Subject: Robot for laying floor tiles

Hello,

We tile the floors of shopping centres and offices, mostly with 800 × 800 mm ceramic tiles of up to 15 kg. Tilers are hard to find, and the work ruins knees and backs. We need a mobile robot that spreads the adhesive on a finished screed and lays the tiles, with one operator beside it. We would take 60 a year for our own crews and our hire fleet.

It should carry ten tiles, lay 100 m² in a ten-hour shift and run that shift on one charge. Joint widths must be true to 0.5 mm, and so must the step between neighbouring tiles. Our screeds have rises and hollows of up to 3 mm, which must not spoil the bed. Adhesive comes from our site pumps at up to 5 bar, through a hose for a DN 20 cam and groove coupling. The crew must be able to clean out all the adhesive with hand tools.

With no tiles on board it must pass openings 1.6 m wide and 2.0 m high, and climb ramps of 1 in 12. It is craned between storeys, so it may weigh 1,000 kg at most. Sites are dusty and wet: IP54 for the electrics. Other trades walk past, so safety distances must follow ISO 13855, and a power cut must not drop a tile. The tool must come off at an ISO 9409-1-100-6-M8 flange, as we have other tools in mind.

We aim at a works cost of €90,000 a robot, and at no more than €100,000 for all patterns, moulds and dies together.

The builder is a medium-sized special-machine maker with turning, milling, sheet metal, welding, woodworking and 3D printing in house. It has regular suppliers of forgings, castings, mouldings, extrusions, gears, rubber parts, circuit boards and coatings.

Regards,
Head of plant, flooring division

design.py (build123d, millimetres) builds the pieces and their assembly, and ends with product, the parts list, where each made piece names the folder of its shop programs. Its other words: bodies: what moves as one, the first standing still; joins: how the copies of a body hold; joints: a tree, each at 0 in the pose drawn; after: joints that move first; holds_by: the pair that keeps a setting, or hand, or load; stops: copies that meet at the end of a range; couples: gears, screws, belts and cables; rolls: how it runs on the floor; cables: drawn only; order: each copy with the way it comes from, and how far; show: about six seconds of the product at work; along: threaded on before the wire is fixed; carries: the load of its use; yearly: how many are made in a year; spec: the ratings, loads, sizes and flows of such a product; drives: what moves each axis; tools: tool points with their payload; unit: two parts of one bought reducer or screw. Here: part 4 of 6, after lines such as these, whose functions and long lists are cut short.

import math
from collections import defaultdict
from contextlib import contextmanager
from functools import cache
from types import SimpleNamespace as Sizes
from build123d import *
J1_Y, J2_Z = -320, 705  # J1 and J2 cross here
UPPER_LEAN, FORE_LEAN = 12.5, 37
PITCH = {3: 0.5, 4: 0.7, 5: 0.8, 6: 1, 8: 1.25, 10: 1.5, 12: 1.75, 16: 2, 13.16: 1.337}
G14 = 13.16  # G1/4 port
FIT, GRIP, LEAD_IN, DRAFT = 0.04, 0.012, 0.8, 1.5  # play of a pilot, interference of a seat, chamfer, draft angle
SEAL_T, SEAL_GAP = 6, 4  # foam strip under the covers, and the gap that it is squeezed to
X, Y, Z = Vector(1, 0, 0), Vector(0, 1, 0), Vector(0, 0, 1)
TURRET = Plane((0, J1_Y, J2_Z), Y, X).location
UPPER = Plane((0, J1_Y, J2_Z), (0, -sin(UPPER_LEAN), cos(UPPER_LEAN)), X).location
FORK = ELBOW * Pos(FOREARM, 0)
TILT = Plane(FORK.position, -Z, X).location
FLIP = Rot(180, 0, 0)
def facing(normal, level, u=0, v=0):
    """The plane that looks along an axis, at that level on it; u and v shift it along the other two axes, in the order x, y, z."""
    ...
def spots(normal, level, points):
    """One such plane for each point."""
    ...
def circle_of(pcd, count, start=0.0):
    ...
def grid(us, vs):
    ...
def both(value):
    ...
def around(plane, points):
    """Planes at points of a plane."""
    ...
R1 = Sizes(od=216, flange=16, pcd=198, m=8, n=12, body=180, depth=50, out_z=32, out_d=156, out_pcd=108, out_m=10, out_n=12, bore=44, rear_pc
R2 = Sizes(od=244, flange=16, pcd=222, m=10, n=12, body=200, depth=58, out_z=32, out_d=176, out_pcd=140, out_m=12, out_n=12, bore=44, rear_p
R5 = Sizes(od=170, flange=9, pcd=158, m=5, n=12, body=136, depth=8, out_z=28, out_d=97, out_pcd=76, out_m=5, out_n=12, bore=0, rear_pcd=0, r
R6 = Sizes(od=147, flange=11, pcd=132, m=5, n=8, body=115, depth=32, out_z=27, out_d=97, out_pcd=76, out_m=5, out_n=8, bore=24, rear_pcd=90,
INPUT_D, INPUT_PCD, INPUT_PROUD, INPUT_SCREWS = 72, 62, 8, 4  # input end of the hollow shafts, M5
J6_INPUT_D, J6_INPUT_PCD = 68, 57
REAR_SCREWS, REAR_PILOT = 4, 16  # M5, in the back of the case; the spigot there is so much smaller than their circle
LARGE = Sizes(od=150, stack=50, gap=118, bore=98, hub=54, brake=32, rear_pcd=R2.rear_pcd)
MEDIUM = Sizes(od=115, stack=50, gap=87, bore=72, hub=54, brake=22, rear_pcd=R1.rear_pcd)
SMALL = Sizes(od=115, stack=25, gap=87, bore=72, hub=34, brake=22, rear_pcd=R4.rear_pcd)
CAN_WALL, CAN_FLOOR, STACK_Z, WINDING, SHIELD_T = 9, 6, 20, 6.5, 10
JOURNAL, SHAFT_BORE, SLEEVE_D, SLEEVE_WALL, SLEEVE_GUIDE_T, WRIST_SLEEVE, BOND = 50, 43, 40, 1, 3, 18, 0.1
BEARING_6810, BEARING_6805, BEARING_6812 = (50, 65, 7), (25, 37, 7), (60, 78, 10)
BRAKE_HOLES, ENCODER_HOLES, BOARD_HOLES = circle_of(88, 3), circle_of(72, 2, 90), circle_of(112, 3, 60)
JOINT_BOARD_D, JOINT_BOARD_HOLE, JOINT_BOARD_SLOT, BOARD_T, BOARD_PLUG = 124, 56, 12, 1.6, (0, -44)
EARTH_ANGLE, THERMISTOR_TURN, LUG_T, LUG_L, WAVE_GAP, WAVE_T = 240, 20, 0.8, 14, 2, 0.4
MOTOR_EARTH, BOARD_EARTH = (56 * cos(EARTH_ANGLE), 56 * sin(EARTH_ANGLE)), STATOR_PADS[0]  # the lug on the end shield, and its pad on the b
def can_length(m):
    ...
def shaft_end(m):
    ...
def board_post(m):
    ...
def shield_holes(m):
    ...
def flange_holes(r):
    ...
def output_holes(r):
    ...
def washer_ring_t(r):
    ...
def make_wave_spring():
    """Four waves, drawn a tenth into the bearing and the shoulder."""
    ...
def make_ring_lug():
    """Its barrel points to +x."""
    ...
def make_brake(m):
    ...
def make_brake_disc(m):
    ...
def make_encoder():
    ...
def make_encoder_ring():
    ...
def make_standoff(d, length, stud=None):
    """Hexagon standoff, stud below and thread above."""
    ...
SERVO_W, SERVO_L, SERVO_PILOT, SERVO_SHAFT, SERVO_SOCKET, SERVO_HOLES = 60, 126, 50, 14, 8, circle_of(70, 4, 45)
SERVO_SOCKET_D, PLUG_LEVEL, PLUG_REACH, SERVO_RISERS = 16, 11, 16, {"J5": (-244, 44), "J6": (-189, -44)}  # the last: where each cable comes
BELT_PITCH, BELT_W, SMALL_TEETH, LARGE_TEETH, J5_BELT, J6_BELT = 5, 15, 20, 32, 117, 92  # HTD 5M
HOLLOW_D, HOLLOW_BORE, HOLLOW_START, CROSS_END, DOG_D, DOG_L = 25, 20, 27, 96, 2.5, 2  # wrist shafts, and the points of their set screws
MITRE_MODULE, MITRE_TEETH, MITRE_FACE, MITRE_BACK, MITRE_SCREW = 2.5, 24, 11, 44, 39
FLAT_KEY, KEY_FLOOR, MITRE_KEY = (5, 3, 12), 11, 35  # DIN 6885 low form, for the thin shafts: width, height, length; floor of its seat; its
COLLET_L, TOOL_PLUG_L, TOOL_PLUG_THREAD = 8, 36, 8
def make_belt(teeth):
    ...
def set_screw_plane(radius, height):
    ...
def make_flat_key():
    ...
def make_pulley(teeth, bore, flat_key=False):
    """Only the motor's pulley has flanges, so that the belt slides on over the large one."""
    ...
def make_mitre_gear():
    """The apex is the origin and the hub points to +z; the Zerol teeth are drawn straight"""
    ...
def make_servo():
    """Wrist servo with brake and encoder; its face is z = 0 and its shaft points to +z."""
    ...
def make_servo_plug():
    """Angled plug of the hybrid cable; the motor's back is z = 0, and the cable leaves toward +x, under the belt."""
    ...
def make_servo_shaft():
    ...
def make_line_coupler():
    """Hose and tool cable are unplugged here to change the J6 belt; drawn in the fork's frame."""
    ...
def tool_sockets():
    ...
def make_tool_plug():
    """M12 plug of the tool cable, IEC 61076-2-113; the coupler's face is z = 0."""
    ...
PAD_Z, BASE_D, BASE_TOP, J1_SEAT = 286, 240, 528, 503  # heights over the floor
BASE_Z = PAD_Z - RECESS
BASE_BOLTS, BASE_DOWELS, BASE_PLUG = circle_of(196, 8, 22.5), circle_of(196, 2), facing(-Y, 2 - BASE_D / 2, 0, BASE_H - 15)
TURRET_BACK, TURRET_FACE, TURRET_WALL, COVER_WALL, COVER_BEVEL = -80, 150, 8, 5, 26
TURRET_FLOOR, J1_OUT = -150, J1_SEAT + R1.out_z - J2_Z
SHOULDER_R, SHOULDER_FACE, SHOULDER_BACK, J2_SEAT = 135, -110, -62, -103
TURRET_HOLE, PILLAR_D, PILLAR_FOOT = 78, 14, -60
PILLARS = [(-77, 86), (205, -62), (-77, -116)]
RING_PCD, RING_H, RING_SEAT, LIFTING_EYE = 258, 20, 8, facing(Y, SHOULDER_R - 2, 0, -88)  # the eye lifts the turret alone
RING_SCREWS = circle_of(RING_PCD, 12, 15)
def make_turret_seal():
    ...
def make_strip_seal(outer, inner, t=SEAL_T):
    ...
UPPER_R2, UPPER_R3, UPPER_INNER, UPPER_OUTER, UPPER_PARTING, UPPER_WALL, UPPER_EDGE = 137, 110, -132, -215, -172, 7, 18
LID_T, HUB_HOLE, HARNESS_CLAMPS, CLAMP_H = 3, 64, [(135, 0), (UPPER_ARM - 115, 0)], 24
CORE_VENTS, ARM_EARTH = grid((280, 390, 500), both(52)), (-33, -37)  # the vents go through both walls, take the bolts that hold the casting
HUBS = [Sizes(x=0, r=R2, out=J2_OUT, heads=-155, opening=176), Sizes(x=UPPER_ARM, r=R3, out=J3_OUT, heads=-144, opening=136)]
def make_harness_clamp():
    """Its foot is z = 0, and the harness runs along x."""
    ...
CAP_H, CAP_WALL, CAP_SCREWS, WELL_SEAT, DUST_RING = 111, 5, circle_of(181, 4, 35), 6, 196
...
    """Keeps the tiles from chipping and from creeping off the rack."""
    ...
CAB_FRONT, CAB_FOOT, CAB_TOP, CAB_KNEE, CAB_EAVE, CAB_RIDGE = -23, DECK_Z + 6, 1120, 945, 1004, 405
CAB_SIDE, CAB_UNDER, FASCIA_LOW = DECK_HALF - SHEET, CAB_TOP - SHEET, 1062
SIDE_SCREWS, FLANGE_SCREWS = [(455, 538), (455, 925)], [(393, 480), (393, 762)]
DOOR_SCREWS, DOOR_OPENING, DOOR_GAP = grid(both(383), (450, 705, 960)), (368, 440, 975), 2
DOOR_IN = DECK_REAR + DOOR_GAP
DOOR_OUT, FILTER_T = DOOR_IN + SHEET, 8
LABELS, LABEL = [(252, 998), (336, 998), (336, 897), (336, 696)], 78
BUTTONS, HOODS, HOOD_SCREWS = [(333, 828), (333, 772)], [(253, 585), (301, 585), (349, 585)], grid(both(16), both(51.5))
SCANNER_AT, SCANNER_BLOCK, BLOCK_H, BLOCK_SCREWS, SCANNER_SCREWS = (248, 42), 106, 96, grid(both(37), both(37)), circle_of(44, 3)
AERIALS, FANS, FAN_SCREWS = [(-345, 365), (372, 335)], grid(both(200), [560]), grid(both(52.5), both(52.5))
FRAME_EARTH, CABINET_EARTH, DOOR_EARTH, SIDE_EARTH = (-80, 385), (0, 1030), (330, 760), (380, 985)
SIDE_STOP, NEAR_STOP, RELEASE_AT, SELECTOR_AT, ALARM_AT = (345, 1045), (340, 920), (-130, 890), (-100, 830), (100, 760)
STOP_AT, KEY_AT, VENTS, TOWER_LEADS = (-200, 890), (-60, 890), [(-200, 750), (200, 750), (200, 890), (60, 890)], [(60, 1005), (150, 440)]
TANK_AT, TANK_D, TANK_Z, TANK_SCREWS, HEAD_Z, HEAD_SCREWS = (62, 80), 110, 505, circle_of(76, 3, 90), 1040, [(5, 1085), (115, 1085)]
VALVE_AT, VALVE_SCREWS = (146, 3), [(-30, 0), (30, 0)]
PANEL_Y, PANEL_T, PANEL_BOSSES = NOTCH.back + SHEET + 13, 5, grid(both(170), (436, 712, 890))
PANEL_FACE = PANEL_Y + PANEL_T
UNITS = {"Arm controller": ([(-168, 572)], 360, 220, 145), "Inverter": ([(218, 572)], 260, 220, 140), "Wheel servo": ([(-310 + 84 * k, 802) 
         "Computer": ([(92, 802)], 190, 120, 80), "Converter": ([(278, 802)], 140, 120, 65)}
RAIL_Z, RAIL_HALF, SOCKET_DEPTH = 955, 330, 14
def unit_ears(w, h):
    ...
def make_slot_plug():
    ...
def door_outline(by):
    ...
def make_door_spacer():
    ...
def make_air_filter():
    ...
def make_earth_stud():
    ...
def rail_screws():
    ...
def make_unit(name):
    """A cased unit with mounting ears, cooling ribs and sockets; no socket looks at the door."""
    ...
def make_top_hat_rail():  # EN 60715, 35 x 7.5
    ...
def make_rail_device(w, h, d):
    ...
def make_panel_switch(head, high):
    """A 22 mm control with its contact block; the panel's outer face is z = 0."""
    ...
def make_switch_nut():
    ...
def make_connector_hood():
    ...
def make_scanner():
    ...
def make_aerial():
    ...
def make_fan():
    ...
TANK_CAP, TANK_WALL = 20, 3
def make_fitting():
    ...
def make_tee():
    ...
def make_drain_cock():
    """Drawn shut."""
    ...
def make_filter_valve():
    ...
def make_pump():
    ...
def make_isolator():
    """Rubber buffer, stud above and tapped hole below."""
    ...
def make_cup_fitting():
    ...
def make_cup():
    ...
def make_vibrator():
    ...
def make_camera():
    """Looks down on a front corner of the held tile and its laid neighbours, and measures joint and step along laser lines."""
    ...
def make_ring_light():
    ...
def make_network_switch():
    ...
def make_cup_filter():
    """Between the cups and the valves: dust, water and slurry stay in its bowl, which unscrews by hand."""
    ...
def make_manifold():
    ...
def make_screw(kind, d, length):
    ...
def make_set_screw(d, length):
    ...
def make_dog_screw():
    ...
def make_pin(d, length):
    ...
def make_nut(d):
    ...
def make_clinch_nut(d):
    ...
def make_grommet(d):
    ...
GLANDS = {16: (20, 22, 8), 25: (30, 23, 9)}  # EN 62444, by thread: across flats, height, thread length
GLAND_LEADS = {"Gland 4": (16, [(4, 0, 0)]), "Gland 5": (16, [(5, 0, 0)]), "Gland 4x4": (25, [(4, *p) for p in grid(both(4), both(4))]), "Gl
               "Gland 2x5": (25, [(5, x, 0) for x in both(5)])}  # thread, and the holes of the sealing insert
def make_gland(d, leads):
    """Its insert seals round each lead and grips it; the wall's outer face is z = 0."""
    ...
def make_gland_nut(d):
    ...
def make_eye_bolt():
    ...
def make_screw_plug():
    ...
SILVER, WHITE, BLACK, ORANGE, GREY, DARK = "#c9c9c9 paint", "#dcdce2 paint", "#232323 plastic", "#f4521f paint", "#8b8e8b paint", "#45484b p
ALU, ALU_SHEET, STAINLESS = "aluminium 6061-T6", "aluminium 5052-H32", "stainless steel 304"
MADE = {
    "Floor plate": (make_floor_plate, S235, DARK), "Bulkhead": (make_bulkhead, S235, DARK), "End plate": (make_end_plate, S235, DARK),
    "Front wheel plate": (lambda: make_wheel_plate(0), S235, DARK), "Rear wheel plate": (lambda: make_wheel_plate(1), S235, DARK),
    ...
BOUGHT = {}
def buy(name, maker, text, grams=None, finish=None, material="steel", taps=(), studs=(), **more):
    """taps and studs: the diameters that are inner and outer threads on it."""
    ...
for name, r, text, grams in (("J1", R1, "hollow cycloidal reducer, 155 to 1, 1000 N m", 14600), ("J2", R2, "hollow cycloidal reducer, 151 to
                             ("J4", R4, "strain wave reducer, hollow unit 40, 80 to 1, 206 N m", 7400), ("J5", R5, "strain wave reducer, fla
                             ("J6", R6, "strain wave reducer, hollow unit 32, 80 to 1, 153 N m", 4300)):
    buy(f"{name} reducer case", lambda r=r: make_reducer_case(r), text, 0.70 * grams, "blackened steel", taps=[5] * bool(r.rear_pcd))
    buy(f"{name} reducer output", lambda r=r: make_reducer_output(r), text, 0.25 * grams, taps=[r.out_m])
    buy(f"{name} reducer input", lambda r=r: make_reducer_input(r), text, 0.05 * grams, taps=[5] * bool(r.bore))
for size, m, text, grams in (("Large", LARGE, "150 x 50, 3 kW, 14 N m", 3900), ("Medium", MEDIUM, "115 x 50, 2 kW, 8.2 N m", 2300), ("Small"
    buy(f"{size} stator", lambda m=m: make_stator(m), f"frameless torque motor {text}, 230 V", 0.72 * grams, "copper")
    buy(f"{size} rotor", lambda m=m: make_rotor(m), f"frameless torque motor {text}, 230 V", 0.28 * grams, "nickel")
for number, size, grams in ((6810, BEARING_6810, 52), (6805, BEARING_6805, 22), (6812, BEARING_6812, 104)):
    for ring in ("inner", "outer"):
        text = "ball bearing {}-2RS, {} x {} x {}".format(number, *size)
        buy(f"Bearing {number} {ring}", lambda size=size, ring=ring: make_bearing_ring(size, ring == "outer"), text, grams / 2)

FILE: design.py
for size, m, text, grams in (("Large", LARGE, "twin disc, 20 N m", 1200), ("Medium", MEDIUM, "12 N m", 890), ("Small", SMALL, "5 N m", 850)):  # none is stronger than its reducer's peak
    buy(f"{size} brake", lambda m=m: make_brake(m), f"spring-applied brake {text}, 24 V 14 W, bore 50", 0.85 * grams, "zinc steel", taps=[3])
    buy(f"{size} brake disc", lambda m=m: make_brake_disc(m), f"spring-applied brake {text}, 24 V 14 W, bore 50", 0.15 * grams, "blackened steel")
for size, m in (("Large", LARGE), ("Medium", MEDIUM)):
    buy(f"{size} board standoff", lambda m=m: make_standoff(4, board_post(m)), f"hexagon standoff M4 x {board_post(m)}, male-female", 0.3 * board_post(m), "brass", "brass", [4], [4])
buy("Wave spring", make_wave_spring, "wave spring washer for a 65 mm bearing seat, 0.4 thick, 3.2 free, 120 N at 2", 1.3, "blackened steel", "spring steel", flexible=True)
buy("Earth lug", make_ring_lug, "serrated ring cable lug M4, 2.5 mm2", 1.5, "tin", "copper")
buy("Flat key", make_flat_key, "parallel key DIN 6885 A, 5 x 3 x 12", 1.3)
buy("Line coupler", make_line_coupler, "bulkhead coupling block, push-in 8 mm tube and keyed M12 hybrid socket on both sides, 18 apart", 70, BLACK, "PA6",
    threads=[{"male": False, "d": 12, "pitch": 1, "from": list(p.origin), "to": list(p.offset(-TOOL_PLUG_THREAD - 2).origin)} for p in tool_sockets()])
buy("Tool plug", make_tool_plug, "M12 hybrid plug, Y-coded, 6 A and Ethernet, with coupling screw", 18, "nickel", "brass", threads=[{"male": True, "d": 12, "pitch": 1, "from": [0, 0, 0], "to": [0, 0, -TOOL_PLUG_THREAD]}])
buy("Servo plug", make_servo_plug, "angled push-pull hybrid servo plug, keyed, with swivel outlet, 630 V 7 A", 30, "nickel", "zinc")
buy("Encoder", make_encoder, "absolute multi-turn encoder 19 bit, 5 V, bore 50", 45, BLACK, "PBT")
buy("Encoder ring", make_encoder_ring, "absolute multi-turn encoder 19 bit, 5 V, bore 50", 55)
buy("Cover standoff", lambda: make_standoff(5, COVER_POST_L), "hexagon standoff M5 x 51, male-female", 20, "brass", "brass", [5], [5])
buy("Flange standoff", lambda: make_standoff(5, COVER_POST_L - R5.flange, 20), "hexagon standoff M5 x 42, male-female, stud 20", 19, "zinc steel", "steel", [5], [5])
buy("Cap standoff", lambda: make_standoff(4, SEAL_GAP + CAP_H - CAP_WALL), "hexagon standoff M4 x 110, male-female", 32, "brass", "brass", [4], [4])
buy("Box standoff", lambda: make_standoff(3, 10), "hexagon standoff M3 x 10, male-female", 2, "brass", "brass", [3], [3])
buy("Wrist servo", make_servo, "servo motor 60 mm, 230 V 600 W, 1.9 N m, with 24 V brake of 2 N m and absolute encoder", 1800, "black anodised aluminium", "aluminium", [5])
buy("Wrist servo shaft", make_servo_shaft, BOUGHT["Wrist servo"][3]["bought"], 88)
buy("Motor pulley", lambda: make_pulley(SMALL_TEETH, SERVO_SHAFT), "timing pulley HTD 5M, 20 teeth, 15 mm belt, bore 14 with keyway", 30, "aluminium", "aluminium", [4])
buy("Wrist pulley", lambda: make_pulley(LARGE_TEETH, HOLLOW_D), "timing pulley HTD 5M, 32 teeth, 15 mm belt, no flanges, bore 25 with keyway 8", 66, "aluminium", "aluminium", [4])
buy("Cross pulley", lambda: make_pulley(LARGE_TEETH, HOLLOW_D, True), "timing pulley HTD 5M, 32 teeth, 15 mm belt, no flanges, bore 25 with keyway 5", 68, "aluminium", "aluminium", [4])
for name, teeth in (("J5", J5_BELT), ("J6", J6_BELT)):
    buy(f"{name} belt", lambda teeth=teeth: make_belt(teeth), f"timing belt HTD 5M, 15 wide, endless, {teeth * BELT_PITCH} long", teeth / 4, "black rubber", "rubber", flexible=True)
buy("Mitre gear", make_mitre_gear, "Zerol mitre bevel gear, module 2.5, 24 teeth, bore 25 with keyway 5, hardened and ground, run in adhesive gear grease", 195, taps=[4])
buy("Dog screw", make_dog_screw, "set screw with dog point ISO 4028, M4 x 8", 0.5, "blackened steel", studs=[4])
buy("Harness clamp", make_harness_clamp, "cable clamp for a 35 mm bundle, hinged, with M5 insert", 12, BLACK, "PA6", [5])
for name, maker, t, grams in (("Turret seal", make_turret_seal, SEAL_T, 6), ("Cap seal", lambda: make_strip_seal(elbow_cap_outline(1.2), elbow_cap_outline(6.2)), SEAL_T, 4),
                              ("Cheek seal", lambda: make_strip_seal(cheek_outline(2.3), cheek_outline(7.3)), SEAL_T, 5), ("Door seal", lambda: make_strip_seal(door_outline(8.5), door_outline(0.5), 3), 3, 9),
                              ("Tilt seal", lambda: make_strip_seal(hatch_outline(5), hatch_outline(1.5), HATCH_SEAL_T), HATCH_SEAL_T, 1)):
    buy(name, maker, f"self-adhesive EPDM foam strip, {t} thick, cut to length", grams, "black rubber", "foam")
buy("Door spacer", make_door_spacer, "spacer ring 5.3 x 10 x 2", 1, "zinc steel")
buy("Air filter", make_air_filter, "filter grille 120 with G3 mat, IP54", 45, BLACK, "ABS")
buy("Earth stud", make_earth_stud, "earth weld stud M6, with ring lug and lock nut", 9, "copper")
buy("Battery", make_battery, "lithium iron phosphate battery 51.2 V 206 Ah, 300 A, with management, protection, thermistors and fuse", 110000, "#33414d paint")
for name, maker, text, grams in (("Slewing ring outer", lambda: make_slew_ring(True), "bolted crossed roller bearing RU124, sealed, 80 x 165 x 22, ten holes a ring", 1600), ("Slewing ring inner", lambda: make_slew_ring(False), "bolted crossed roller bearing RU124, sealed, 80 x 165 x 22, ten holes a ring", 1010)):
    buy(name, maker, text, grams, taps=[5])
buy("Hub drive", make_hub_drive, "wheel hub servo motor 48 V 750 W, planetary 30 to 1, with brake, encoder and 200 x 70 polyurethane wheel", 6200, DARK, taps=[8])
buy("Wheel", make_wheel, BOUGHT["Hub drive"][3]["bought"], 6500, "#e6cdb2 rubber", "polyurethane on cast iron")
buy("Steering motor", make_steering_motor, "servo gear motor 48 V 200 W, planetary 64 to 1, output on taper roller bearings for 3 kN, with absolute encoder", 1700, "black anodised aluminium", "aluminium")
buy("Steering shaft", make_steering_shaft, BOUGHT["Steering motor"][3]["bought"], 115)
buy("Base gasket", make_base_gasket, "flat gasket, self-adhesive EPDM, 144 x 168 x 2", 14, "black rubber", "rubber EPDM")
for name, (d, bore, _) in BASE_ENTRIES.items():
    buy(name, lambda d=d, bore=bore: make_cable_entry(d, bore), f"split cable entry grommet with sealing lips, IP54, for a {d} mm hole", d / 5, "black rubber", "rubber EPDM")
buy("Cable pad", make_cable_pad, "cable entry pad, self-adhesive closed-cell EPDM foam, 10 thick, cut to size", 70, "black rubber", "foam")
buy("Corner buffer", make_buffer, "rubber buffer 22 x 15, M6 stud", 14, "black rubber", "rubber NR on steel", studs=[6])
buy("Ledge pad", make_ledge_pad, "self-adhesive rubber strip 17 x 3, cut to length", 9, "black rubber", "rubber EPDM")
buy("Feed coupling", make_feed_coupling, "cam and groove coupling DN 20, male, weld end", 130, "stainless steel", STAINLESS)
buy("Feed valve", make_feed_valve, "electric pinch valve DN 20, 6 bar, 24 V 15 W, spring to close, IP67, flange with face seal and compression union for 25 mm tube", 1100, "#a9abad paint", "aluminium")
buy("Manifold gasket", lambda: make_manifold_lid(GASKET_T), "flat gasket, self-adhesive EPDM, 2 thick, cut to size", 130, "black rubber", "rubber EPDM")
buy("Rod bush", make_rod_bush, "bonded rubber bush 10 x 22 x 12, steel sleeves, inner 14 long", 16, "black rubber", "rubber NR on steel")
for d, length in ((5, 16), (5, 20), (6, 20)):
    buy(f"Stainless screw M{d}x{length}", lambda d=d, length=length: make_screw("ISO7380", d, length), f"ISO7380 M{d}x{length}", finish="stainless steel")
buy("Safety scanner", make_safety_scanner, "safety laser scanner 24 V 6 W, 270 degrees, protective field 5 m, 32 field sets chosen by safe inputs, PL d, IP65", 800, DARK, "aluminium", [5])
buy("Hinge pin half", lambda: make_hinge_half(True), "weld-on hinge 12 x 44", 26, "zinc steel")
buy("Hinge socket half", lambda: make_hinge_half(False), "weld-on hinge 12 x 44", 20, "zinc steel")
buy("Lock body", make_lock_body, "quarter-turn cam lock 19 x 12 with spring detent, cam 71", 20, "#3a3a3a paint", "zinc", studs=[19])
buy("Lock cam", make_lock_cam, "quarter-turn cam lock 19 x 12 with spring detent, cam 71", 45, "#3a3a3a paint")
buy("Lock nut", make_lock_nut, "panel nut M19 x 1", 6, "zinc steel", taps=[19])
buy("Guide bush", make_bush, "wrapped plain bush 20 x 23 x 25, PTFE lined", 18, "bronze", "bronze")
buy("Lift actuator", make_lift_actuator, "electric linear actuator 24 V, 750 N, 30 mm/s, stroke 60, self-locking to 2500 N, with limit switches", 1500, "aluminium", "aluminium", [6])
buy("Lift rod", make_lift_rod, BOUGHT["Lift actuator"][3]["bought"], 300, "chrome", taps=[10])
buy("Height sensor", make_height_sensor, "laser distance sensor 24 V 1 W, IP67", 140, "aluminium", "aluminium")
for name, text, grams, finish in (("Arm controller", "six-axis servo controller 3 x 230 V, logic and brakes 24 V 6 A, with safe stop 1, safe zones, safely limited speed, safe torque off and brake release inputs", 17000, DARK), ("Inverter", "inverter 48 V to 3 x 230 V, 10 kW, 14 kW for 5 s", 16000, "#2f5d9b paint"),
                                  ("Wheel servo", "two-axis servo drive 48 V 40 A, with safe torque off", 1100, DARK), ("Computer", "embedded PC 24 V 40 W, with Ethernet and fieldbus", 2200, "aluminium"),
                                  ("Converter", "DC converter 48 V to 24 V, 25 A", 1400, "aluminium")):
    buy(name, lambda name=name: make_unit(name), text, grams, finish, "aluminium")
buy("Top hat rail", make_top_hat_rail, "top hat rail 35 x 7.5, 660 long", 220, "zinc steel")
PALE = "#dddddd plastic"
# Middle, then width, height and depth. Over the units there are 43 mm for the wires under the tallest.
RAIL_DEVICES = {"Radio receiver": (-318, (22, 100, 84), "safety radio receiver 24 V, two channels each for the operator's hand-held stop and enabling key", 160, "#e8c21a plastic"),
                "Branch breakers": (-246, (108, 85, 72), "DC circuit breakers 60 V, 4 x 32 A, 1 x 20 A and 1 x 63 A", 720, PALE),
                "Feed relay": (-176, (18, 90, 72), "relay module 24 V, 2 x 6 A", 70, PALE),
                "Main fuse": (-138, (44, 100, 72), "fuse holder with 250 A fuse, 80 V, M8 studs", 300, PALE), "Contactor": (-82, (60, 85, 80), "contactor 48 V 300 A with precharge, coil 24 V", 750, BLACK),
                "Return block": (-22, (54, 96, 72), "power distribution block 400 A, 2 x 70 mm2 and 8 x 16 mm2", 420, "#2f5d9b plastic"),
                "Safety relay": (30, (45, 100, 115), "configurable safety relay 24 V, ten two-channel inputs, instant, delayed and field-select outputs", 290, "#e8c21a plastic"),
                "Terminal row": (108, (104, 85, 72), "two-tier terminal blocks with 24 V fuses and earth, row of 20", 300, "#9a9a9a plastic"),
                "Lift driver": (190, (22, 100, 110), "reversing DC motor driver 24 V 5 A, with current limit and fieldbus", 110, PALE), "Pump relay": (212, (18, 90, 72), "relay module 24 V 10 A", 70, PALE),
                "Motion relay": (234, (22, 100, 110), "relay with force-guided contacts 24 V, 2 x 8 A", 130, "#e8c21a plastic"),
                "Mains breaker": (284, (72, 85, 72), "three-pole circuit breaker 230 V 32 A with 30 mA residual current trip", 480, PALE)}
for name, (_, size, text, grams, finish) in RAIL_DEVICES.items():
    buy(name, lambda size=size: make_rail_device(*size), text, grams, finish, "PA6")
buy("Push button", lambda: make_panel_switch(30, 13), "industrial push button 22 mm, 24 V, 1 NO", 45, BLACK, "PA6", studs=[22])
buy("Stop button", lambda: make_panel_switch(40, 30), "mushroom stop switch 22 mm, 24 V, latching, 2 NC", 70, "red plastic", "PA6", studs=[22])
buy("Key switch", lambda: make_panel_switch(32, 22), "key selector switch 22 mm, 48 V, 1 NO", 70, BLACK, "PA6", studs=[22])
buy("Slot plug", make_slot_plug, "rubber blanking plug, push-in, for a 10 x 26 slot", 3, "black rubber", "rubber")
buy("Brake selector", lambda: make_panel_switch(32, 22), "rotary selector switch 22 mm, 24 V, off and six positions", 60, BLACK, "PA6", studs=[22])
buy("Power alarm", lambda: make_panel_switch(50, 40), "power-failure alarm 22 mm, 95 dB, sounds when its 24 V fail, with own rechargeable battery and mute button, IP65", 90, "#e8c21a plastic", "PA6", studs=[22])
buy("Switch nut", make_switch_nut, "panel nut M22 x 1", 3, BLACK, "PA6", [22])
buy("Service connector", make_connector_hood, "heavy-duty connector size 16B, with hood", 380, "#77777c paint", "aluminium", [4])
buy("Scanner", make_scanner, "navigation laser scanner 24 V 8 W, Ethernet", 520, BLACK, "aluminium", [4])
buy("Aerial", make_aerial, "stub aerial 2.4 GHz, M6 stud", 20, "#ecd9c8 plastic", "ABS", studs=[6])
buy("Fan", make_fan, "axial fan 120 x 120 x 25, 24 V 3 W", 160, BLACK, "PBT", [4])
buy("Push-in fitting", make_fitting, "push-in pneumatic fitting G1/4, 8 mm tube, straight", 18, "nickel", "brass", studs=[G14])
buy("Push-in tee", make_tee, "push-in pneumatic run tee G1/4, 8 mm tube, swivel", 30, "nickel", "brass", studs=[G14])
buy("Drain cock", make_drain_cock, "mini ball valve G1/4, male to female", 55, "nickel", "brass", studs=[G14])
buy("Cup filter", make_cup_filter, "vacuum filter 10 um with water separator, clear 100 mL bowl and drain, four 8 mm inlets and one outlet", 320, "#a9abad plastic", "PA6", [5])
buy("Filter valve", make_filter_valve, "vacuum filter with float water trap, check valve and 24 V vacuum switch", 520, "#a9abad paint", "aluminium", [5])
buy("Vacuum pump", make_pump, "diaphragm vacuum pump 24 V 90 W, 40 L/min", 2600, "#30363c paint", "aluminium")
buy("Isolator", make_isolator, "rubber buffer mount 40 x 30 M8, stud and tapped hole", 75, "black rubber", "rubber NR on steel", [8], [8])
buy("Cup fitting", make_cup_fitting, "vacuum suction cup 100 mm, flat, nitrile, G1/4 male, 265 N", 26, "nickel", "brass", studs=[G14])
buy("Suction cup", make_cup, BOUGHT["Cup fitting"][3]["bought"], 53, "black rubber", "nitrile rubber", flexible=True)
buy("Vibrator", make_vibrator, "vibration motor 24 V 20 W, 7000 rpm", 480, BLACK, "aluminium", [6])
buy("Camera", make_camera, "3D laser line camera, 24 V 4 W over Ethernet, 0.1 mm in height at 270, with an output for its light", 210, "aluminium", "aluminium", [4])
buy("Network switch", make_network_switch, "Ethernet switch 24 V 2 W, two powered ports, single-pair uplink and RS-485 port", 110, DARK, "aluminium")
buy("Ring light", make_ring_light, "LED ring light 24 V 4 W", 120, BLACK, "aluminium")
buy("Valve manifold", make_manifold, "vacuum manifold with hold valve (normally open) and release valve (normally shut) 24 V 2 W, vacuum switch and RS-485 inclinometer", 900, "aluminium", "aluminium", [5])
for d, length in ((4, 16), (6, 20), (10, 40)):
    buy(f"Bright screw M{d}x{length}", lambda d=d, length=length: make_screw("ISO4762", d, length), f"ISO4762 M{d}x{length}", finish="zinc steel")
buy("Bright screw M6x8", lambda: make_screw("ISO7380", 6, 8), "ISO7380 M6x8", finish="zinc steel")
for name, (d, leads) in GLAND_LEADS.items():
    buy(name, lambda d=d, leads=leads: make_gland(d, leads), f"cable gland M{d} x 1.5, IP68, with sealing ring and insert for leads of {', '.join(str(lead[0]) for lead in leads)} mm", d / 2, BLACK, "PA6",
        threads=[{"male": True, "d": d, "pitch": 1.5, "from": [0, 0, 0], "to": [0, 0, -GLANDS[d][2]]}])
    buy(f"Gland nut M{d}", lambda d=d: make_gland_nut(d), f"gland lock nut M{d} x 1.5", d / 8, BLACK, "PA6", threads=[{"male": False, "d": d, "pitch": 1.5, "from": [0, 0, 0], "to": [0, 0, 4]}])
buy("Eye bolt", make_eye_bolt, "lifting eye DIN 580, M8", 50, "zinc steel", studs=[8])
buy("Screw plug", make_screw_plug, "closing plug DIN 908, M16 x 2, short", 17, "zinc steel", studs=[16])


@cache
def shape(name):
    return (MADE.get(name) or BOUGHT[name])[0]()

def threads(name):
    """The listed diameters of a bought part."""
    _, taps, studs, _ = BOUGHT[name]
    found = []
    for face in shape(name).faces().filter_by(GeomType.CYLINDER) if taps or studs else []:
        surface = face.geom_adaptor()
        cylinder = (surface.BasisSurface() if hasattr(surface, "BasisSurface") else surface).Cylinder()
        d, origin, way = round(2 * cylinder.Radius(), 2), Vector(cylinder.Location()), Vector(cylinder.Axis().Direction())
        point = face.position_at(0.5, 0.5)
        male = face.normal_at(point).dot(point - origin - way * (point - origin).dot(way)) > 0
        if d in (studs if male else taps):
            reach = [(Vector(v) - origin).dot(way) for v in face.vertices()]
            found.append({"male": male, "d": d, "pitch": PITCH.get(d, 1), "from": listed(origin + way * min(reach)), "to": listed(origin + way * max(reach))})
    return found


def listed(vector):
    return [round(v, 4) for v in vector]


# ---------------------------------------------------------------- where each copy stands, in the order of assembly
AT, BODIES, JOINS, ORDER = defaultdict(list), defaultdict(list, frame=[]), [], []
STEPS, HERE = [ORDER], Location()


def way_of(place, way=Z):
    return (Location((0, 0, 0), place.orientation) * Pos(way)).position


def step(copies, way, travel, **more):
    STEPS[-1].append({"put": copies, **({"from": listed(way), "travel": travel} if way is not None else {}), **more})


def copy(name, place, body):
    AT[name].append(place.location if isinstance(place, Plane) else place)
    BODIES[body].append(f"{name}-{len(AT[name])}")
    return BODIES[body][-1]


def put(name, places, body, way=None, travel=300, fix=None, **more):
    """One step. fix: the copy that they are joined to, and how."""
    copies = [copy(name, p, body) for p in (places if isinstance(places, list) else [places])]
    step(copies, way, travel, **more)
    JOINS.extend([c, *fix] for c in copies if fix)
    return copies if isinstance(places, list) else copies[0]


def put_unit(parts, way=None, travel=300):
    copies = [copy(*part) for part in parts]
    step(copies, way, travel)
    return copies


def screws(size, planes, body, frame=HERE, kind="ISO4762", travel=None, **more):
    d, length = size
    name = {"ISO4762": "Cap screw", "ISO7380": "Button screw", "ISO10642": "Countersunk screw", "ISO4026": "Set screw"}[kind] + f" M{d}x{length}"
    buy(name, lambda: make_set_screw(d, length) if kind == "ISO4026" else make_screw(kind, d, length), f"{kind} M{d}x{length}")
    places = [frame * p.location for p in (planes if isinstance(planes, list) else [planes])]
    return put(name, places, body, None if more else way_of(places[0]), travel or length + 3, **more)


def dog_screw(height, body, frame):
    """Its point goes into a hole in the hollow shaft."""
    place = frame * set_screw_plane((HOLLOW_D - FIT) / 2 + 6, height).location
    put("Dog screw", place, body, way_of(place), 18)


def key(height, body, frame, shaft):
    put("Flat key", frame * Pos(0, 0, height), body, way_of(frame, -X), 6, (shaft, "press"))


def earth_lug(place, body):
    """On a masked face, under a screw of its own."""
    put("Earth lug", place, body, way_of(place), 12)
    screws((4, 6), facing(Z, LUG_T), body, place)


def earth(plane, sheet):
    put("Earth stud", plane, "frame", plane.z_dir, 30, (sheet, "weld"))


def buttons(size, planes, body="frame", frame=HERE):
    return screws(size, planes, body, frame, "ISO7380")


def nuts(d, planes, body, frame=HERE, travel=25):
    buy(f"Nut M{d}", lambda: make_nut(d), f"ISO4032 M{d}")
    put(f"Nut M{d}", [frame * p.location for p in planes], body, way_of(frame * planes[0].location), travel)


def clinch(d, planes, sheet, body="frame", frame=HERE):
    buy(f"Clinch nut M{d}", lambda: make_clinch_nut(d), f"CLINCH M{d}")
    put(f"Clinch nut M{d}", [frame * p.location for p in planes], body, way_of(frame * planes[0].location), 12, (sheet, "press"))


def dowels(d, length, places, body, into):
    buy(f"Dowel {d}x{length}", lambda: make_pin(d, length), f"ISO2338 {d}x{length}")
    put(f"Dowel {d}x{length}", places, body, way_of(places[0]), length + 5, (into, "press"))


def grommets(d, planes, sheet, body="frame", frame=HERE):
    buy(f"Grommet {d}", lambda: make_grommet(d), f"rubber cable grommet, push-in, for a {d} mm hole", d / 10, "black rubber", "rubber")
    put(f"Grommet {d}", [frame * p.location for p in planes], body, way_of(frame * planes[0].location), 10, (sheet, "press"))


def gland(name, plane, body="frame", frame=HERE):
    place = frame * plane.location
    put(name, place, body, way_of(place), 12)
    put(f"Gland nut M{GLAND_LEADS[name][0]}", place * Pos(0, 0, -SHEET) * FLIP, body, -way_of(place), 12)


def plugs(planes, body, frame):
    for plane in planes:
        put("Screw plug", frame * plane.location, body, way_of(frame * plane.location), 20)


def weld(one, *others):
    JOINS.extend([one, other, "weld"] for other in others)


def bearing(number, place, shaft, housing, way, travel=120):
    """shaft and housing: (body, copy)."""
    inner, outer = put_unit([(f"Bearing {number} inner", place, shaft[0]), (f"Bearing {number} outer", place, housing[0])], way, travel)
    JOINS.extend([ring, on[1], "press"] for ring, on in ((inner, shaft), (outer, housing)) if on[1])
    return inner, outer


@contextmanager
def group(name):
    STEPS.append([])
    yield
    ORDER.append({"group": name, "steps": STEPS.pop()})


def fit(name, way, travel=500):
    step(["@" + name], way, travel)


def switch(name, plane, t, body="frame", frame=HERE):
    place = frame * plane.location
    put(name, place, body, way_of(place), 60)
    put("Switch nut", place * Pos(0, 0, -t) * FLIP, body, -way_of(place), 45)


def reducer(joint, seat_at, case, output, rotor, way=None, turned=None, spun=None):
    """turned and spun: where output and input stand, if they are off their zero."""
    return put_unit([(f"{joint} reducer case", seat_at, case), (f"{joint} reducer output", turned or seat_at, output), (f"{joint} reducer input", spun or seat_at, rotor)], way, 120)


def output_dowel(r, output_at, body, into):
    dowels(*r.dowel, [output_at * Pos(r.out_pcd / 2, 0, r.out_z - r.dowel[1] / 2)], body, into)


def drive(joint, r, size, m, seat_at, case, output, turned=None, clock=0):
    """Reducer, frameless motor, brake, encoder and joint board, built up on the bench. clock: the motor is turned so on the reducer."""
    rotor, back = f"{joint.lower()} rotor", seat_at * Pos(0, 0, -r.depth) * FLIP * Rot(0, 0, clock)
    out, shield_z, kind = way_of(back), can_length(m) + SHIELD_T, "Large" if m is LARGE else "Medium"
    with group(f"{joint} drive"):
        _, disc, _ = reducer(joint, seat_at, case, output, rotor, turned=turned)
        output_dowel(r, turned or seat_at, output, disc)
        can = put(f"{size} motor can", back, case, out)
        screws((5, 16), spots(Z, CAN_FLOOR, circle_of(r.rear_pcd, REAR_SCREWS, 45)), case, back)
        shaft = put(f"{size} rotor shaft", back, rotor, out)
        screws((5, m.hub + 6), spots(Z, INPUT_PROUD + m.hub, circle_of(INPUT_PCD, INPUT_SCREWS)), rotor, back)
        stator, magnets = put_unit([(f"{size} stator", back * Pos(0, 0, STACK_Z), case), (f"{size} rotor", back * Pos(0, 0, STACK_Z), rotor)], out)
        bearing(6810, back * Pos(0, 0, can_length(m) - 1), (rotor, shaft), (case, None), out)
        put("Wave spring", back * Pos(0, 0, can_length(m) - 1 + BEARING_6810[2]), case, out, 60)
        put(f"{kind} end shield", back * Pos(0, 0, can_length(m)), case, out)
        screws((4, 20), spots(Z, shield_z, shield_holes(m)), case, back)
        earth_lug(back * Pos(*MOTOR_EARTH, shield_z) * Rot(0, 0, EARTH_ANGLE + 90), case)
        _, hub = put_unit([(f"{size} brake", back * Pos(0, 0, shield_z), case), (f"{size} brake disc", back * Pos(0, 0, shield_z), rotor)], out)
        screws((4, m.brake + 8), spots(Z, shield_z + m.brake, BRAKE_HOLES), case, back)
        _, ring = put_unit([("Encoder", back * Pos(0, 0, shield_z + m.brake), case), ("Encoder ring", back * Pos(0, 0, shield_z + m.brake), rotor)], out)
        put("Sleeve guide", back * Pos(0, 0, shaft_end(m)), case, out, 60)
        screws((3, 20), spots(Z, shaft_end(m) + SLEEVE_GUIDE_T, ENCODER_HOLES), case, back)
        put(f"{kind} board standoff", [back * Pos(x, y, shield_z) for x, y in BOARD_HOLES], case, out, 60)
        put("Joint board", back * Pos(0, 0, shield_z + board_post(m)), case, out, 60)
        buttons((4, 8), spots(Z, shield_z + board_post(m) + BOARD_T, BOARD_HOLES), case, back)
        put(f"{joint} cable sleeve", seat_at * Pos(0, 0, r.out_z) * FLIP, output, -out, fix=(disc, "glue"))
    JOINS.extend([[stator, can, "glue"], [magnets, shaft, "glue"], [hub, shaft, "glue"], [ring, shaft, "glue"]])
    return Sizes(back=back, seat=seat_at, motor=[stator, magnets])


def fit_drive(joint, r, seat_at, body, length):
    fit(f"{joint} drive", way_of(seat_at))
    screws((r.m, length), spots(Z, r.flange, flange_holes(r)), body, seat_at)


def fit_output(joint, r, heads, body, length):
    """heads: the hub's face under the screws."""
    put(f"{joint} washer ring", heads, body, way_of(heads), 90)
    screws((r.out_m, length), spots(Z, washer_ring_t(r), output_holes(r)), body, heads)


# All screws of the wheels, the arm and the gripper are set with thread-locker
# Frame, MAG welded.
floor = put("Floor plate", Pos(0, 0, FLOOR_Z), "frame")
put("Battery catch", [across(y + WALL / 2) for y in BATTERY.feet], "frame", Z, 50, (floor, "weld"))
for end, out in enumerate((-Y, Y)):
    bulkhead = put("Bulkhead", across(BULKHEADS[end] + WALL / 2), "frame", Z, fix=(floor, "weld"))
    pad = put(("Front", "Rear")[end] + " wheel plate", Pos(0, 0, PLATE_Z), "frame", out, fix=(bulkhead, "weld"))
    webs = put(("Front", "Rear")[end] + " web", [along(x - WEB_T / 2) for x in both(WEB_X)], "frame", Z, fix=(pad, "weld"))
    weld(put("End plate", across(END_PLATES[end] + WALL / 2), "frame", out), pad, *webs)
    weld(bulkhead, *webs)
earth(facing(Z, PAD_Z, *FRAME_EARTH), "Rear wheel plate-1")
for k, y in enumerate(BULKHEADS, 1):
    grommets(WHEEL_CABLE_HOLE, spots(Y * (2 * k - 3), y + (2 * k - 3) * WALL / 2, grid(both(WHEEL_CABLE[0]), [WHEEL_CABLE[1]])), f"Bulkhead-{k}")
grommets(20, spots(Y, END_PLATES[0] + WALL / 2, CROSS_LEADS), "End plate-1")
grommets(20, spots(-Y, END_PLATES[1] - WALL / 2, CROSS_LEADS[1:]), "End plate-2")
grommets(HARNESS_HOLE, [facing(Z, PAD_Z, *HARNESS_UP)], "Front wheel plate-1")
put("Lifting lug", [along(x - WALL / 2) for x in both(WEB_X)], "frame", Y, 100, ("End plate-2", "weld"))
put("Corner buffer", spots(-Y, END_PLATES[0] - WALL / 2, BUFFERS), "frame", -Y, 30)

CORNERS = {f"{end} {side}": Pos(s * TRACK, y) * Rot(0, 0, 90 - 90 * s) for end, y in zip(("front", "rear"), AXLES) for side, s in (("left", 1), ("right", -1))}
for corner, at in CORNERS.items():
    steer, axle, motor = f"{corner} carrier", at * Plane((LEG_X, 0, AXLE_Z), Y, X).location, at * Pos(-STEER_CENTRES, 0, PLATE_Z)
    put_unit([("Slewing ring outer", at * Pos(0, 0, SLEW_Z), "frame"), ("Slewing ring inner", at * Pos(0, 0, SLEW_Z), steer)], -Z)
    screws((5, 30), spots(-Z, SLEW_Z + SLEW.well_depth, SLEW.outer_holes), "frame", at, travel=40)
    gear = put("Steering gear", at * Pos(0, 0, GEAR_Z), steer, -Z)
    screws((5, 35), spots(-Z, GEAR_Z + GEAR_SEAT, SLEW.inner_holes), steer, at, travel=46)
    dowels(6, 20, [at * Pos(x, y, GEAR_Z + 10) * FLIP for x, y in CARRIER_DOWELS], steer, gear)
    turned = Rot(0, 0, 180 / PINION_TEETH)
    pinion = motor * Pos(0, 0, PINION_Z - PLATE_Z) * turned
    with group(f"{corner} steering motor"):
        put_unit([("Steering motor", motor, "frame"), ("Steering shaft", motor * turned, f"{corner} pinion")])
        put("Steering pinion", pinion, f"{corner} pinion", -Z, 40)
        screws((4, 8), facing(-X, -(STEER_SHAFT - FIT) / 2 - 8, 0, PINION_SCREW_Z), f"{corner} pinion", pinion, "ISO4026")
    fit(f"{corner} steering motor", -Z, 200)
    screws((5, 20), spots(-Z, -STEER_FLANGE, STEER_HOLES), "frame", motor)
    put("Gear guard", at * Pos(0, 0, PLATE_Z) * FLIP, "frame", -Z)
    buttons((5, 10), spots(-Z, PLATE_Z - GUARD_T, GUARD_SCREWS), "frame", at)
    with group(steer):
        disc = put("Carrier disc", at * Pos(0, 0, CARRIER_Z), steer)
        put("Carrier leg", at * along(LEG_X - LEG_T), steer, -Z, fix=(disc, "weld"))
    fit(steer, -Z, 300)
    buttons((8, 25), spots(-Z, CARRIER_Z, CARRIER_SCREWS), steer, at)
    put_unit([("Hub drive", axle, steer), ("Wheel", axle, f"{corner} wheel")], way_of(axle))
    screws((8, 35), spots(-Z, -LEG_T, HUB_HOLES), steer, axle, travel=62)

put("Battery", Pos(0, 0, FLOOR_Z + PLATE), "frame", X, 850)
screws((8, 20), spots(Z, FLOOR_Z + PLATE + 4, grid([BATTERY.foot], BATTERY.feet)), "frame")

# Trowel beam and its lift.
with group("cross member"):
    member = put("Cross member", HERE, "frame")
    grommets(20, spots(-Y, CROSS_FRONT, CROSS_LEADS), member)
    for side in both(1):
        plate = put("Cross member end", along(side * (CROSS_HALF - CROSS_END_T / 2) - CROSS_END_T / 2), "frame", X * side, fix=(member, "weld"))
        put("Lashing eye", along(side * (CROSS_HALF + 4) - 4), "frame", X * side, fix=(plate, "weld"))
    for x in both(GUIDE_X):
        guide = put("Guide block", Pos(x, GUIDE_Y), "frame", -Y)
        put("Guide bush", Pos(x, GUIDE_Y, GUIDE_TOP - 25), "frame", Z, 40, (guide, "press"))
        put("Guide bush", Pos(x, GUIDE_Y, BEAM_Z[1] + BEAM_LIFT), "frame", -Z, 40, (guide, "press"))
    screws((6, 20), spots(Y, CROSS_FRONT + CROSS_T, [(x + u, z) for x in both(GUIDE_X) for u, z in GUIDE_SCREWS]), "frame")
    put_unit([("Lift actuator", Pos(0, GUIDE_Y), "frame"), ("Lift rod", Pos(0, GUIDE_Y, LIFT_FOOT), "lift")], -Y)
    screws((6, 16), spots(Y, CROSS_FRONT + CROSS_T, LIFT_SCREWS), "frame")
    put("Sensor bracket", [Pos(x, CROSS_FRONT) for x in both(GAUGE_X)], "frame", -Y)
    buttons((4, 8), spots(-Y, CROSS_FRONT - BRACKET_T, [(x + u, z) for x in both(GAUGE_X) for u, z in BRACKET_SCREWS]))
    put("Height sensor", [Pos(x, CROSS_FRONT - GAUGE_OUT, GAUGE_Z) for x in both(GAUGE_X)], "frame", Z)
    screws((4, 10), spots(Z, GAUGE_Z + 5, [(x + u, CROSS_FRONT - GAUGE_OUT) for x in both(GAUGE_X) for u, _ in SENSOR_SCREWS]), "frame")
    switch("Stop button", facing(-Y, CROSS_FRONT, *FRONT_STOP), CROSS_T)
fit("cross member", -Y, 300)
for x in both(CROSS_HALF - CROSS_END_T / 2):
    screws((6, 25), spots(Y, END_PLATES[0] + WALL / 2, grid([x], CROSS_SCREWS)), "frame")
with group("trowel beam"):
    beam = put("Trowel beam", HERE, "beam")
    for name, side in (("Beam end", 1), ("Beam inlet end", -1)):
        put(name, along(side * (BEAM_HALF + 3) - 3), "beam", X * side, fix=(beam, "weld"))
    pads = put("Beam pad", [Pos(x, GUIDE_Y, PAD_UNDER) for x in (-GUIDE_X, 0, GUIDE_X)], "beam", -Z, 80, (beam, "weld"))
    for x, pad in zip(both(GUIDE_X), pads[::2]):
        put("Rod bush", Pos(x, GUIDE_Y, PAD_UNDER), "beam", -Z, 80, (pad, "press"))
    put("Trowel comb", across(BEAM_Y[0]), "beam", -Y)
    buttons((4, 6), spots(-Y, BEAM_Y[0] - SHEET, COMB_SCREWS), "beam")
    put("Guide rod", [Pos(x, GUIDE_Y, ROD_FOOT) for x in both(GUIDE_X)], "beam", Z)
    screws((10, 30), spots(-Z, PAD_UNDER - 1, grid(both(GUIDE_X), [GUIDE_Y])), "beam")
    put("Float sleeve", Pos(0, GUIDE_Y, PAD_UNDER), "lift", Z, 40)
    with group("feed manifold"):
        lid = put("Manifold lid", Pos(0, 0, MANIFOLD_Z[1] + GASKET_GAP), "beam")
        put("Manifold gasket", Pos(0, 0, MANIFOLD_Z[1]), "beam", -Z, 30, (lid, "glue"))
        put("Feed manifold", HERE, "beam", -Z, 30)
        put("Stainless screw M5x16", spots(Z, MANIFOLD_Z[1] + GASKET_GAP + FEED_LID_T, FEED_LID_SCREWS), "beam", Z, 20)
        valve = put("Feed valve", Pos(-TONGUE_HALF, *FEED_AT), "beam", -X, 50)
        put("Stainless screw M5x20", spots(-X, -TONGUE_HALF - 8, VALVE_FLANGE_SCREWS), "beam", -X, 24)
    fit("feed manifold", -Z, 100)
    put("Stainless screw M6x20", spots(Y, BEAM_Y[1], MANIFOLD_FIXINGS), "beam", Y, 24)
with group("feed tube"):
    inlet = facing(X, -BEAM_HALF - FEED_STUB, *FEED_AT).location
    weld(put("Feed tube", inlet, "beam", fix=(valve, "crimp")), put("Feed coupling", inlet * FLIP, "beam", -X, 30))
fit("trowel beam", -Z, 300)
fit("feed tube", -X, 330)
put("Rod cap", [Pos(x, GUIDE_Y, ROD_TOP) for x in both(GUIDE_X)], "beam", Z, 120)
screws((10, 20), spots(Z, ROD_TOP + 6, grid(both(GUIDE_X), [GUIDE_Y])), "beam")
put("Rod cap", Pos(0, GUIDE_Y, PAD_UNDER) * FLIP, "lift", -Z, 50)
screws((10, 60), facing(-Z, PAD_UNDER - 6, 0, GUIDE_Y), "lift")

# Two safety scanners, at opposite corners, watch the floor round the robot at shin height.
GUARD_POSTS = [Pos(GUARDS[0], CROSS_FRONT), Pos(GUARDS[1], END_PLATES[1] + WALL / 2) * Rot(0, 0, 180)]
for post in GUARD_POSTS:
    put("Scanner bracket", post, "frame", way_of(post, -Y), 100)
    screws((5, 10), spots(-Y, -BRACKET_T, grid([0], GUARD_BOLTS)), "frame", post)
    put("Safety scanner", post * Pos(*GUARD_SCANNER, GUARD_SHELF), "frame", -Z, 50)
    buttons((5, 10), around(facing(Z, GUARD_SHELF + BRACKET_T, *GUARD_SCANNER), GUARD_FIXINGS), "frame", post)

# Deck, pump and arm base.
dowels(12, 30, [Pos(u, J1_Y + v, BASE_Z - 15) for u, v in BASE_DOWELS], "frame", "Front wheel plate-1")
put("Arm base", Pos(0, J1_Y, BASE_Z), "frame", Z)
plugs([BASE_PLUG], "frame", Pos(0, J1_Y, BASE_Z))

screws((16, 45), around(facing(-Z, PLATE_Z, 0, J1_Y), BASE_BOLTS), "frame")
with group("deck"):
    put("Cable pad", Pos(0, 0, DECK_Z), "frame", Z, 30, (put("Deck", Pos(0, 0, FRAME_TOP), "frame"), "glue"))
    tray = put("Pump tray", Pos(0, 0, FRAME_TOP - TRAY_T), "frame", -Z)
    buttons((5, 12), spots(-Z, FRAME_TOP - TRAY_T, TRAY_SCREWS))
    grommets(24, [facing(Z, FRAME_TOP, *HOSE_DROP)], tray)
    put("Harness clamp", Plane((*TRAY_CLAMP, FRAME_TOP - TRAY_T), Y, -Z), "frame", -Z, 60)
    buttons((5, 10), facing(Z, FRAME_TOP, *TRAY_CLAMP))
    put("Vacuum pump", Pos(*PUMP_AT, FRAME_TOP), "frame", Z)
    screws((5, 10), around(facing(Z, FRAME_TOP + 4, *PUMP_AT), PUMP_FEET), "frame")
fit("deck", Z, 300)
screws((8, 25), spots(Z, DECK_Z, deck_screws()), "frame", kind="ISO10642")

# Cabinet, TIG welded.
with group("cabinet"):
    foot = put("Cabinet foot", Pos(0, 0, DECK_Z), "frame")
    notch = put("Notch wall", HERE, "frame", Z, fix=(foot, "weld"))
    put("Panel boss", spots(Y, NOTCH.back + SHEET, PANEL_BOSSES), "frame", Y, fix=(notch, "weld"))
    earth(facing(Y, NOTCH.back + SHEET, *CABINET_EARTH), notch)
    for name, side in (("Near tower", 1), ("Far tower", -1)):
        with group(name.lower()):
            clinch(4, spots(Y, CAB_FRONT + SHEET, [(side * x, z) for x, z in FLANGE_SCREWS]), put(name, HERE, "frame"))
        fit(name.lower(), X if side > 0 else -Y, 300)
    with group("back frame"):
        near, far, back = "Near tower-1", "Far tower-1", put("Back frame", HERE, "frame", fix=(foot, "weld"))
        clinch(5, spots(-Y, DECK_REAR - SHEET, DOOR_SCREWS), back)
        for side in both(1):
            clinch(6, spots(-X * side, side * (CAB_SIDE - SHEET), SIDE_SCREWS), back)
    fit("back frame", Y, 100)
    weld(near, foot, notch)
    weld(far, foot, notch)
    roof = put("Roof", HERE, "frame", Z)
    weld(roof, near, far, notch, back)
    weld(put("Fascia", HERE, "frame", -Y), roof, notch)
    grommets(24, [facing(-Z, CAB_UNDER, *SCANNER_AT)], roof)
    put("Rating plate", spots(-Y, CAB_FRONT, LABELS), "frame", -Y, 50, (near, "glue"))
    for x, z in BUTTONS:
        switch("Push button", facing(-Y, CAB_FRONT, x, z), SHEET)
    put("Slot plug", HERE, "frame", -Y, 12, (near, "press"))
    put("Service connector", spots(-Y, CAB_FRONT, HOODS), "frame", -Y, 60)
    screws((4, 10), spots(Y, CAB_FRONT + SHEET, [(x + u, z + v) for x, z in HOODS for u, v in HOOD_SCREWS]), "frame")
    on_roof = Pos(*SCANNER_AT, CAB_TOP)
    with group("scanner"):
        put("Scanner block", on_roof, "frame")
        put("Scanner", on_roof * Pos(0, 0, BLOCK_H), "frame", Z)
        screws((4, 12), spots(-Z, BLOCK_H - CAP_WALL, SCANNER_SCREWS), "frame", on_roof)
    fit("scanner", Z, 100)
    screws((4, 10), spots(-Z, -SHEET, BLOCK_SCREWS), "frame", on_roof)
    put("Aerial", spots(Z, CAB_TOP, AERIALS), "frame", Z, 30)
    nuts(6, spots(-Z, CAB_UNDER, AERIALS), "frame")
    with group("reservoir"):
        shell = put("Reservoir tube", Pos(*TANK_AT, TANK_Z + TANK_CAP), "frame")
        for plane in (facing(-Z, TANK_Z + TANK_CAP, *TANK_AT), facing(Z, HEAD_Z - TANK_CAP, *TANK_AT)):
            put("Reservoir cap", plane, "frame", plane.z_dir, 50, (shell, "weld"))
        put("Drain cock", facing(-Z, TANK_Z, *TANK_AT), "frame", -Z, 20)
        clinch(6, spots(-X, NOTCH.near - 4, HEAD_SCREWS), put("Reservoir bracket", HERE, "frame", Z))
        screws((6, 16), around(facing(Z, HEAD_Z + 4, *TANK_AT), TANK_SCREWS), "frame")
        put("Push-in tee", Pos(*TANK_AT, HEAD_Z), "frame", Z, 20)
        put("Filter valve", Pos(*VALVE_AT, HEAD_Z), "frame", -Y)
        screws((5, 12), around(facing(Z, HEAD_Z + 4, *VALVE_AT), VALVE_SCREWS), "frame")
    step(["@reservoir"], None, 0, path=[[-20, 0, 0], [0, 0, -60], [0, -300, 0]])
    screws((6, 10), spots(X, NOTCH.near + SHEET, HEAD_SCREWS), "frame")
    for name, plane in zip(("Gland 4", "Gland 5"), spots(-X, NOTCH.near, TOWER_LEADS)):
        gland(name, plane)
fit("cabinet", Z, 800)
for x, y in CABINET_BOLTS:  # through the open sides
    screws((8, 16), facing(Z, CAB_FOOT, x, y), "frame", path=[[0, 0, 60], [0, 15 if y < NOTCH.back else -15, 0], [math.copysign(450, x) - x, 0, 0]])
put("Mounting panel", across(PANEL_FACE), "frame", X, 780)
screws((6, 16), spots(Y, PANEL_FACE, PANEL_BOSSES), "frame")
for name, (places, w, h, _) in UNITS.items():
    put(name, [Plane((x, PANEL_FACE, z), -X, Y) for x, z in places], "frame", Y, 260)
    screws((5, 8), spots(Y, PANEL_FACE + 2, [(x + u, z + v) for x, z in places for u, v in unit_ears(w, h)]), "frame")
rail = put("Top hat rail", Plane((0, PANEL_FACE, RAIL_Z), -X, Y), "frame", Y, 260)
buttons((5, 6), spots(Y, PANEL_FACE + 1, rail_screws()))
for name, (x, *_) in RAIL_DEVICES.items():
    put(name, Plane((x, PANEL_FACE, RAIL_Z), -X, Y), "frame", fix=(rail, "snap"), path=[[0, 15, 0], [0, 0, -36], [0, 250, 0]])
put("Door seal", across(DECK_REAR + 3), "frame", Y, 50, (back, "glue"))
put("Door spacer", spots(Y, DECK_REAR, DOOR_SCREWS), "frame", Y, 20, (back, "glue"))
with group("rear door"):
    door = put("Rear door", across(DOOR_OUT), "frame")
    earth(facing(-Y, DOOR_IN, *DOOR_EARTH), door)
    clinch(4, spots(-Y, DOOR_IN, [(x + u, z + v) for x, z in VENTS for u, v in FAN_SCREWS]), door)
    put("Fan", spots(-Y, DOOR_IN, FANS), "frame", -Y, 50)
    put("Air filter", spots(Y, DOOR_OUT, FANS + VENTS), "frame", Y, 50)
    for places, length in ((FANS, 20), (VENTS, 12)):
        buttons((4, length), spots(Y, DOOR_OUT + FILTER_T, [(x + u, z + v) for x, z in places for u, v in FAN_SCREWS]))
    for at in (STOP_AT, NEAR_STOP):  # the second is at hand from the battery hatch and the push buttons
        switch("Stop button", facing(Y, DOOR_OUT, *at), SHEET)
    switch("Brake selector", facing(Y, DOOR_OUT, *SELECTOR_AT), SHEET)
    switch("Key switch", facing(Y, DOOR_OUT, *KEY_AT), SHEET)
    switch("Power alarm", facing(Y, DOOR_OUT, *ALARM_AT), SHEET)
    switch("Push button", facing(Y, DOOR_OUT, *RELEASE_AT), SHEET)
fit("rear door", Y, 100)
buttons((5, 10), spots(Y, DOOR_OUT, DOOR_SCREWS))
for name, side in (("Near", 1), ("Far", -1)):
    with group(f"{name.lower()} side"):
        earth(facing(-X * side, side * CAB_SIDE, *SIDE_EARTH), put(f"{name} side panel", HERE, "frame"))
        if side < 0:  # at hand for whoever loads the rack
            switch("Stop button", facing(-X, -DECK_HALF, *SIDE_STOP), SHEET)
    fit(f"{name.lower()} side", X * side, 100)
    screws((6, 10), spots(X * side, side * DECK_HALF, SIDE_SCREWS), "frame")
    buttons((4, 8), spots(-Y, CAB_FRONT - SHEET, [(side * x, z) for x, z in FLANGE_SCREWS]))

# Skirts, battery hatch and rack.
with group("near skirt"):
    skirt = put("Near skirt", along(FRAME_HALF), "frame")
    hatch = put("Battery hatch", along(FRAME_HALF), "hatch", X)
    for z in HINGES:
        halves = put_unit([("Hinge pin half", Pos(HINGE_X, HINGE_Y, z), "frame"), ("Hinge socket half", Pos(HINGE_X, HINGE_Y, z), "hatch")], X)
        JOINS.extend([half, panel, "weld"] for half, panel in zip(halves, (skirt, hatch)))
    for name, (y, z) in zip(("lower lock", "upper lock"), LOCKS):
        lock = Plane((FRAME_HALF + SHEET, y, z), Y, X).location
        put("Lock body", lock, "hatch", X, 30)
        put("Lock nut", lock * Pos(0, 0, -SHEET) * FLIP, "hatch", -X, 30)
        put("Lock cam", lock, name, -X, 30)
fit("near skirt", X, 100)
buttons((6, 12), spots(X, FRAME_HALF + SHEET, skirt_screws()))
put("Far skirt", along(-FRAME_HALF - SHEET), "frame", -X, 100)
buttons((6, 12), spots(-X, -FRAME_HALF - SHEET, grid(END_PLATES, END_SCREWS)))
with group("rack"):
    hoop, inside = put("Rack hoop", RACK, "frame"), RACK_X[0] + RACK_TUBE / 2
    rails = put("Rack rail", [RACK * Plane((inside, s, 0), Y, X).location for s in LEDGES], "frame", way_of(RACK), fix=(hoop, "weld"))
    ledges = put("Rack ledge", [RACK * Pos(x, s, RACK_TUBE / 2) for x, s in grid(RACK_X, LEDGES)], "frame", way_of(RACK), fix=(hoop, "weld"))
    middle = put("Rack ledge", RACK * Pos(RACK_MIDDLE, LEDGES[1], RACK_TUBE / 2), "frame", way_of(RACK), fix=(rails[1], "weld"))  # a stack that has slipped off the inner ledge still stands on two
    struts = [put(f"Rack {name} strut", [Plane((x, strut_start(z), z), Z, Y) for x in RACK_X], "frame", Y, fix=(hoop, "weld")) for name, z in (("upper", RACK_STRUT), ("lower", RACK_LOW))]
    bearer = put("Rack bearer", across(BEARER_Y), "frame", Y)
    weld(bearer, *struts[0], struts[1][1])
    posts = put("Rack post", [Pos(x, RACK_REAR, RACK_LOW - RACK_TUBE / 2) for x in RACK_X], "frame", Y)
    for post, upper, lower in zip(posts, *struts):
        weld(post, upper, lower)
    weld(put("Rack rail", Plane((inside, RACK_REAR, RACK_Z), Y, X), "frame", Y), *posts)
    weld(put("Rack plate", along(RACK_X[1] + RACK_TUBE / 2), "frame", X), struts[0][1], struts[1][1], posts[1], bearer)
    for ledge, at in zip([*ledges, middle], AT["Rack ledge"]):
        put("Ledge pad", at * Pos(0, RACK_TUBE / 2), "frame", way_of(RACK, Y), 20, (ledge, "glue"))
fit("rack", -X, 200)
screws((6, 25), spots(-X, RACK_X[1] + RACK_TUBE / 2, grid(BULKHEADS, BULKHEAD_SCREWS)), "frame", travel=80)

# The arm, from the base out.
J1 = drive("J1", R1, "Medium", MEDIUM, Pos(0, J1_Y, J1_SEAT), "frame", "turret")
fit_drive("J1", R1, J1.seat, "frame", 30)
under_base = Pos(0, J1_Y, PLATE_Z - GASKET_GAP - LID_T)
put("Base gasket", Pos(0, J1_Y, PLATE_Z - GASKET_T), "frame", -Z, 60, ("Front wheel plate-1", "glue"))
lid = put("Base lid", under_base, "frame", -Z, 60)
buttons((4, 12), spots(-Z, 0, BASE_LID_SCREWS), "frame", under_base)
for name, (*_, at) in BASE_ENTRIES.items():
    put(name, under_base * Pos(*at) * FLIP, "frame", -Z, 20, (lid, "press"))
turret = put("Turret", TURRET, "turret", Z)
screws((R1.out_m, 35), spots(Y, TURRET_FLOOR, output_holes(R1)), "turret", TURRET, travel=55)
J2 = drive("J2", R2, "Large", LARGE, TURRET * Pos(0, 0, J2_SEAT) * FLIP, "turret", "upper arm", UPPER * Pos(0, 0, J2_SEAT) * FLIP, clock=90)  # its plug lies beside the harness
fit_drive("J2", R2, J2.seat, "turret", 35)
on_shoulder = TURRET * facing(-Z, SHOULDER_FACE).location
put("Shoulder ring", on_shoulder, "turret", -X, 60)
put("Bright screw M4x16", [on_shoulder * Pos(x, y, RING_SEAT) for x, y in RING_SCREWS], "turret", -X, 30)
put("Eye bolt", TURRET * LIFTING_EYE.location, "turret", Z, 30)
screws((6, 20), spots(Z, PILLAR_FOOT + 10, PILLARS), "turret", TURRET, "ISO4026")
put("Cover pillar", [TURRET * Pos(x, y, PILLAR_FOOT) for x, y in PILLARS], "turret", X, 250)
put("Turret seal", TURRET, "turret", fix=(turret, "glue"), path=[[55, 0, 0], [0, 0, 400]])
put("Turret cover", TURRET, "turret", path=[[55, 0, 0], [0, 0, 400]])
buttons((5, 16), spots(Z, TURRET_FACE, PILLARS), "turret", TURRET)
ARM_LUG = UPPER * Plane((*ARM_EARTH, HUBS[0].heads), -Vector(*ARM_EARTH), -Z).location
with group("upper arm"):
    put("Upper arm", UPPER, "upper arm")
    for (x, y), hub in zip(HARNESS_CLAMPS, HUBS):
        foot, side = UPPER * Pos(x, y, UPPER_OUTER + UPPER_WALL), math.copysign(1, x - hub.x)  # it goes in lying, through the lid's opening, and is stood up
        put("Harness clamp", foot, "upper arm", turn={"at": listed((foot * Pos(7 * side, 0)).position), "axis": listed(way_of(UPPER, Y)), "angle": 90 * side},
            path=[[7.5, 0, 0], listed(way_of(UPPER, X * (hub.x - x - 30 * side))), [-120, 0, 0]])
    buttons((5, 12), spots(-Z, UPPER_OUTER, HARNESS_CLAMPS), "upper arm", UPPER)
    for way, level in ((Z, UPPER_INNER), (-Z, UPPER_OUTER)):
        put("Bright screw M6x8", [UPPER * p.location for p in spots(way, level, CORE_VENTS)], "upper arm", way_of(UPPER, way), 12)
    earth_lug(ARM_LUG, "upper arm")
fit("upper arm", -X, 300)
fit_output("J2", R2, UPPER * facing(-Z, HUBS[0].heads).location, "upper arm", 40)

J5_SEAT, J6_AXIS = Pos(0, 0, POCKET_Z + R5.flange) * FLIP, TILT * Plane((0, 0, 0), -Z, X).location
CROSS_AXIS = TILT * Plane((0, 0, 0), X, -Z).location
CROSS_SHAFT, J6_INPUT = FORK * Plane((0, 0, 0), -X, -Z).location, J6_AXIS * Rot(0, 0, 180 / MITRE_TEETH - FORE_LEAN)  # tooth meets gap


def servo_plug(joint):
    """On the back of the joint's motor, and turned toward its cable."""
    x, side = (J5_MOTOR_X, -1) if joint == "J5" else (J6_MOTOR_X, 1)
    return FORK * Plane((x, 0, side * (SERVO_L - POCKET_Z)), Vector(*SERVO_RISERS[joint]) - X * x, Z * side).location


with group("J6 drive"):
    _, disc, _ = reducer("J6", J6_AXIS * Pos(0, 0, J6_SEAT), "tilt", "tool", "j6 input", spun=J6_INPUT * Pos(0, 0, J6_SEAT))
    output_dowel(R6, J6_AXIS * Pos(0, 0, J6_SEAT), "tool", disc)
    shaft = put("Flange shaft", J6_INPUT, "j6 input", Z)
    screws((5, 12), spots(-Z, J6_SEAT - R6.depth - INPUT_PROUD - 6, circle_of(J6_INPUT_PCD, INPUT_SCREWS)), "j6 input", J6_INPUT)
    bell = put("Bearing bell", J6_AXIS, "tilt", Z)
    screws((5, 16), spots(-Z, J6_SEAT - R6.depth - 6, circle_of(R6.rear_pcd, REAR_SCREWS, 45)), "tilt", J6_AXIS)
    bearing(6805, J6_AXIS * Pos(0, 0, MITRE_BACK), ("j6 input", shaft), ("tilt", bell), Z)
    key(MITRE_KEY, "j6 input", J6_INPUT, shaft)
    put("Mitre gear", J6_INPUT, "j6 input", Z, 60)
    dog_screw(MITRE_SCREW, "j6 input", J6_INPUT)
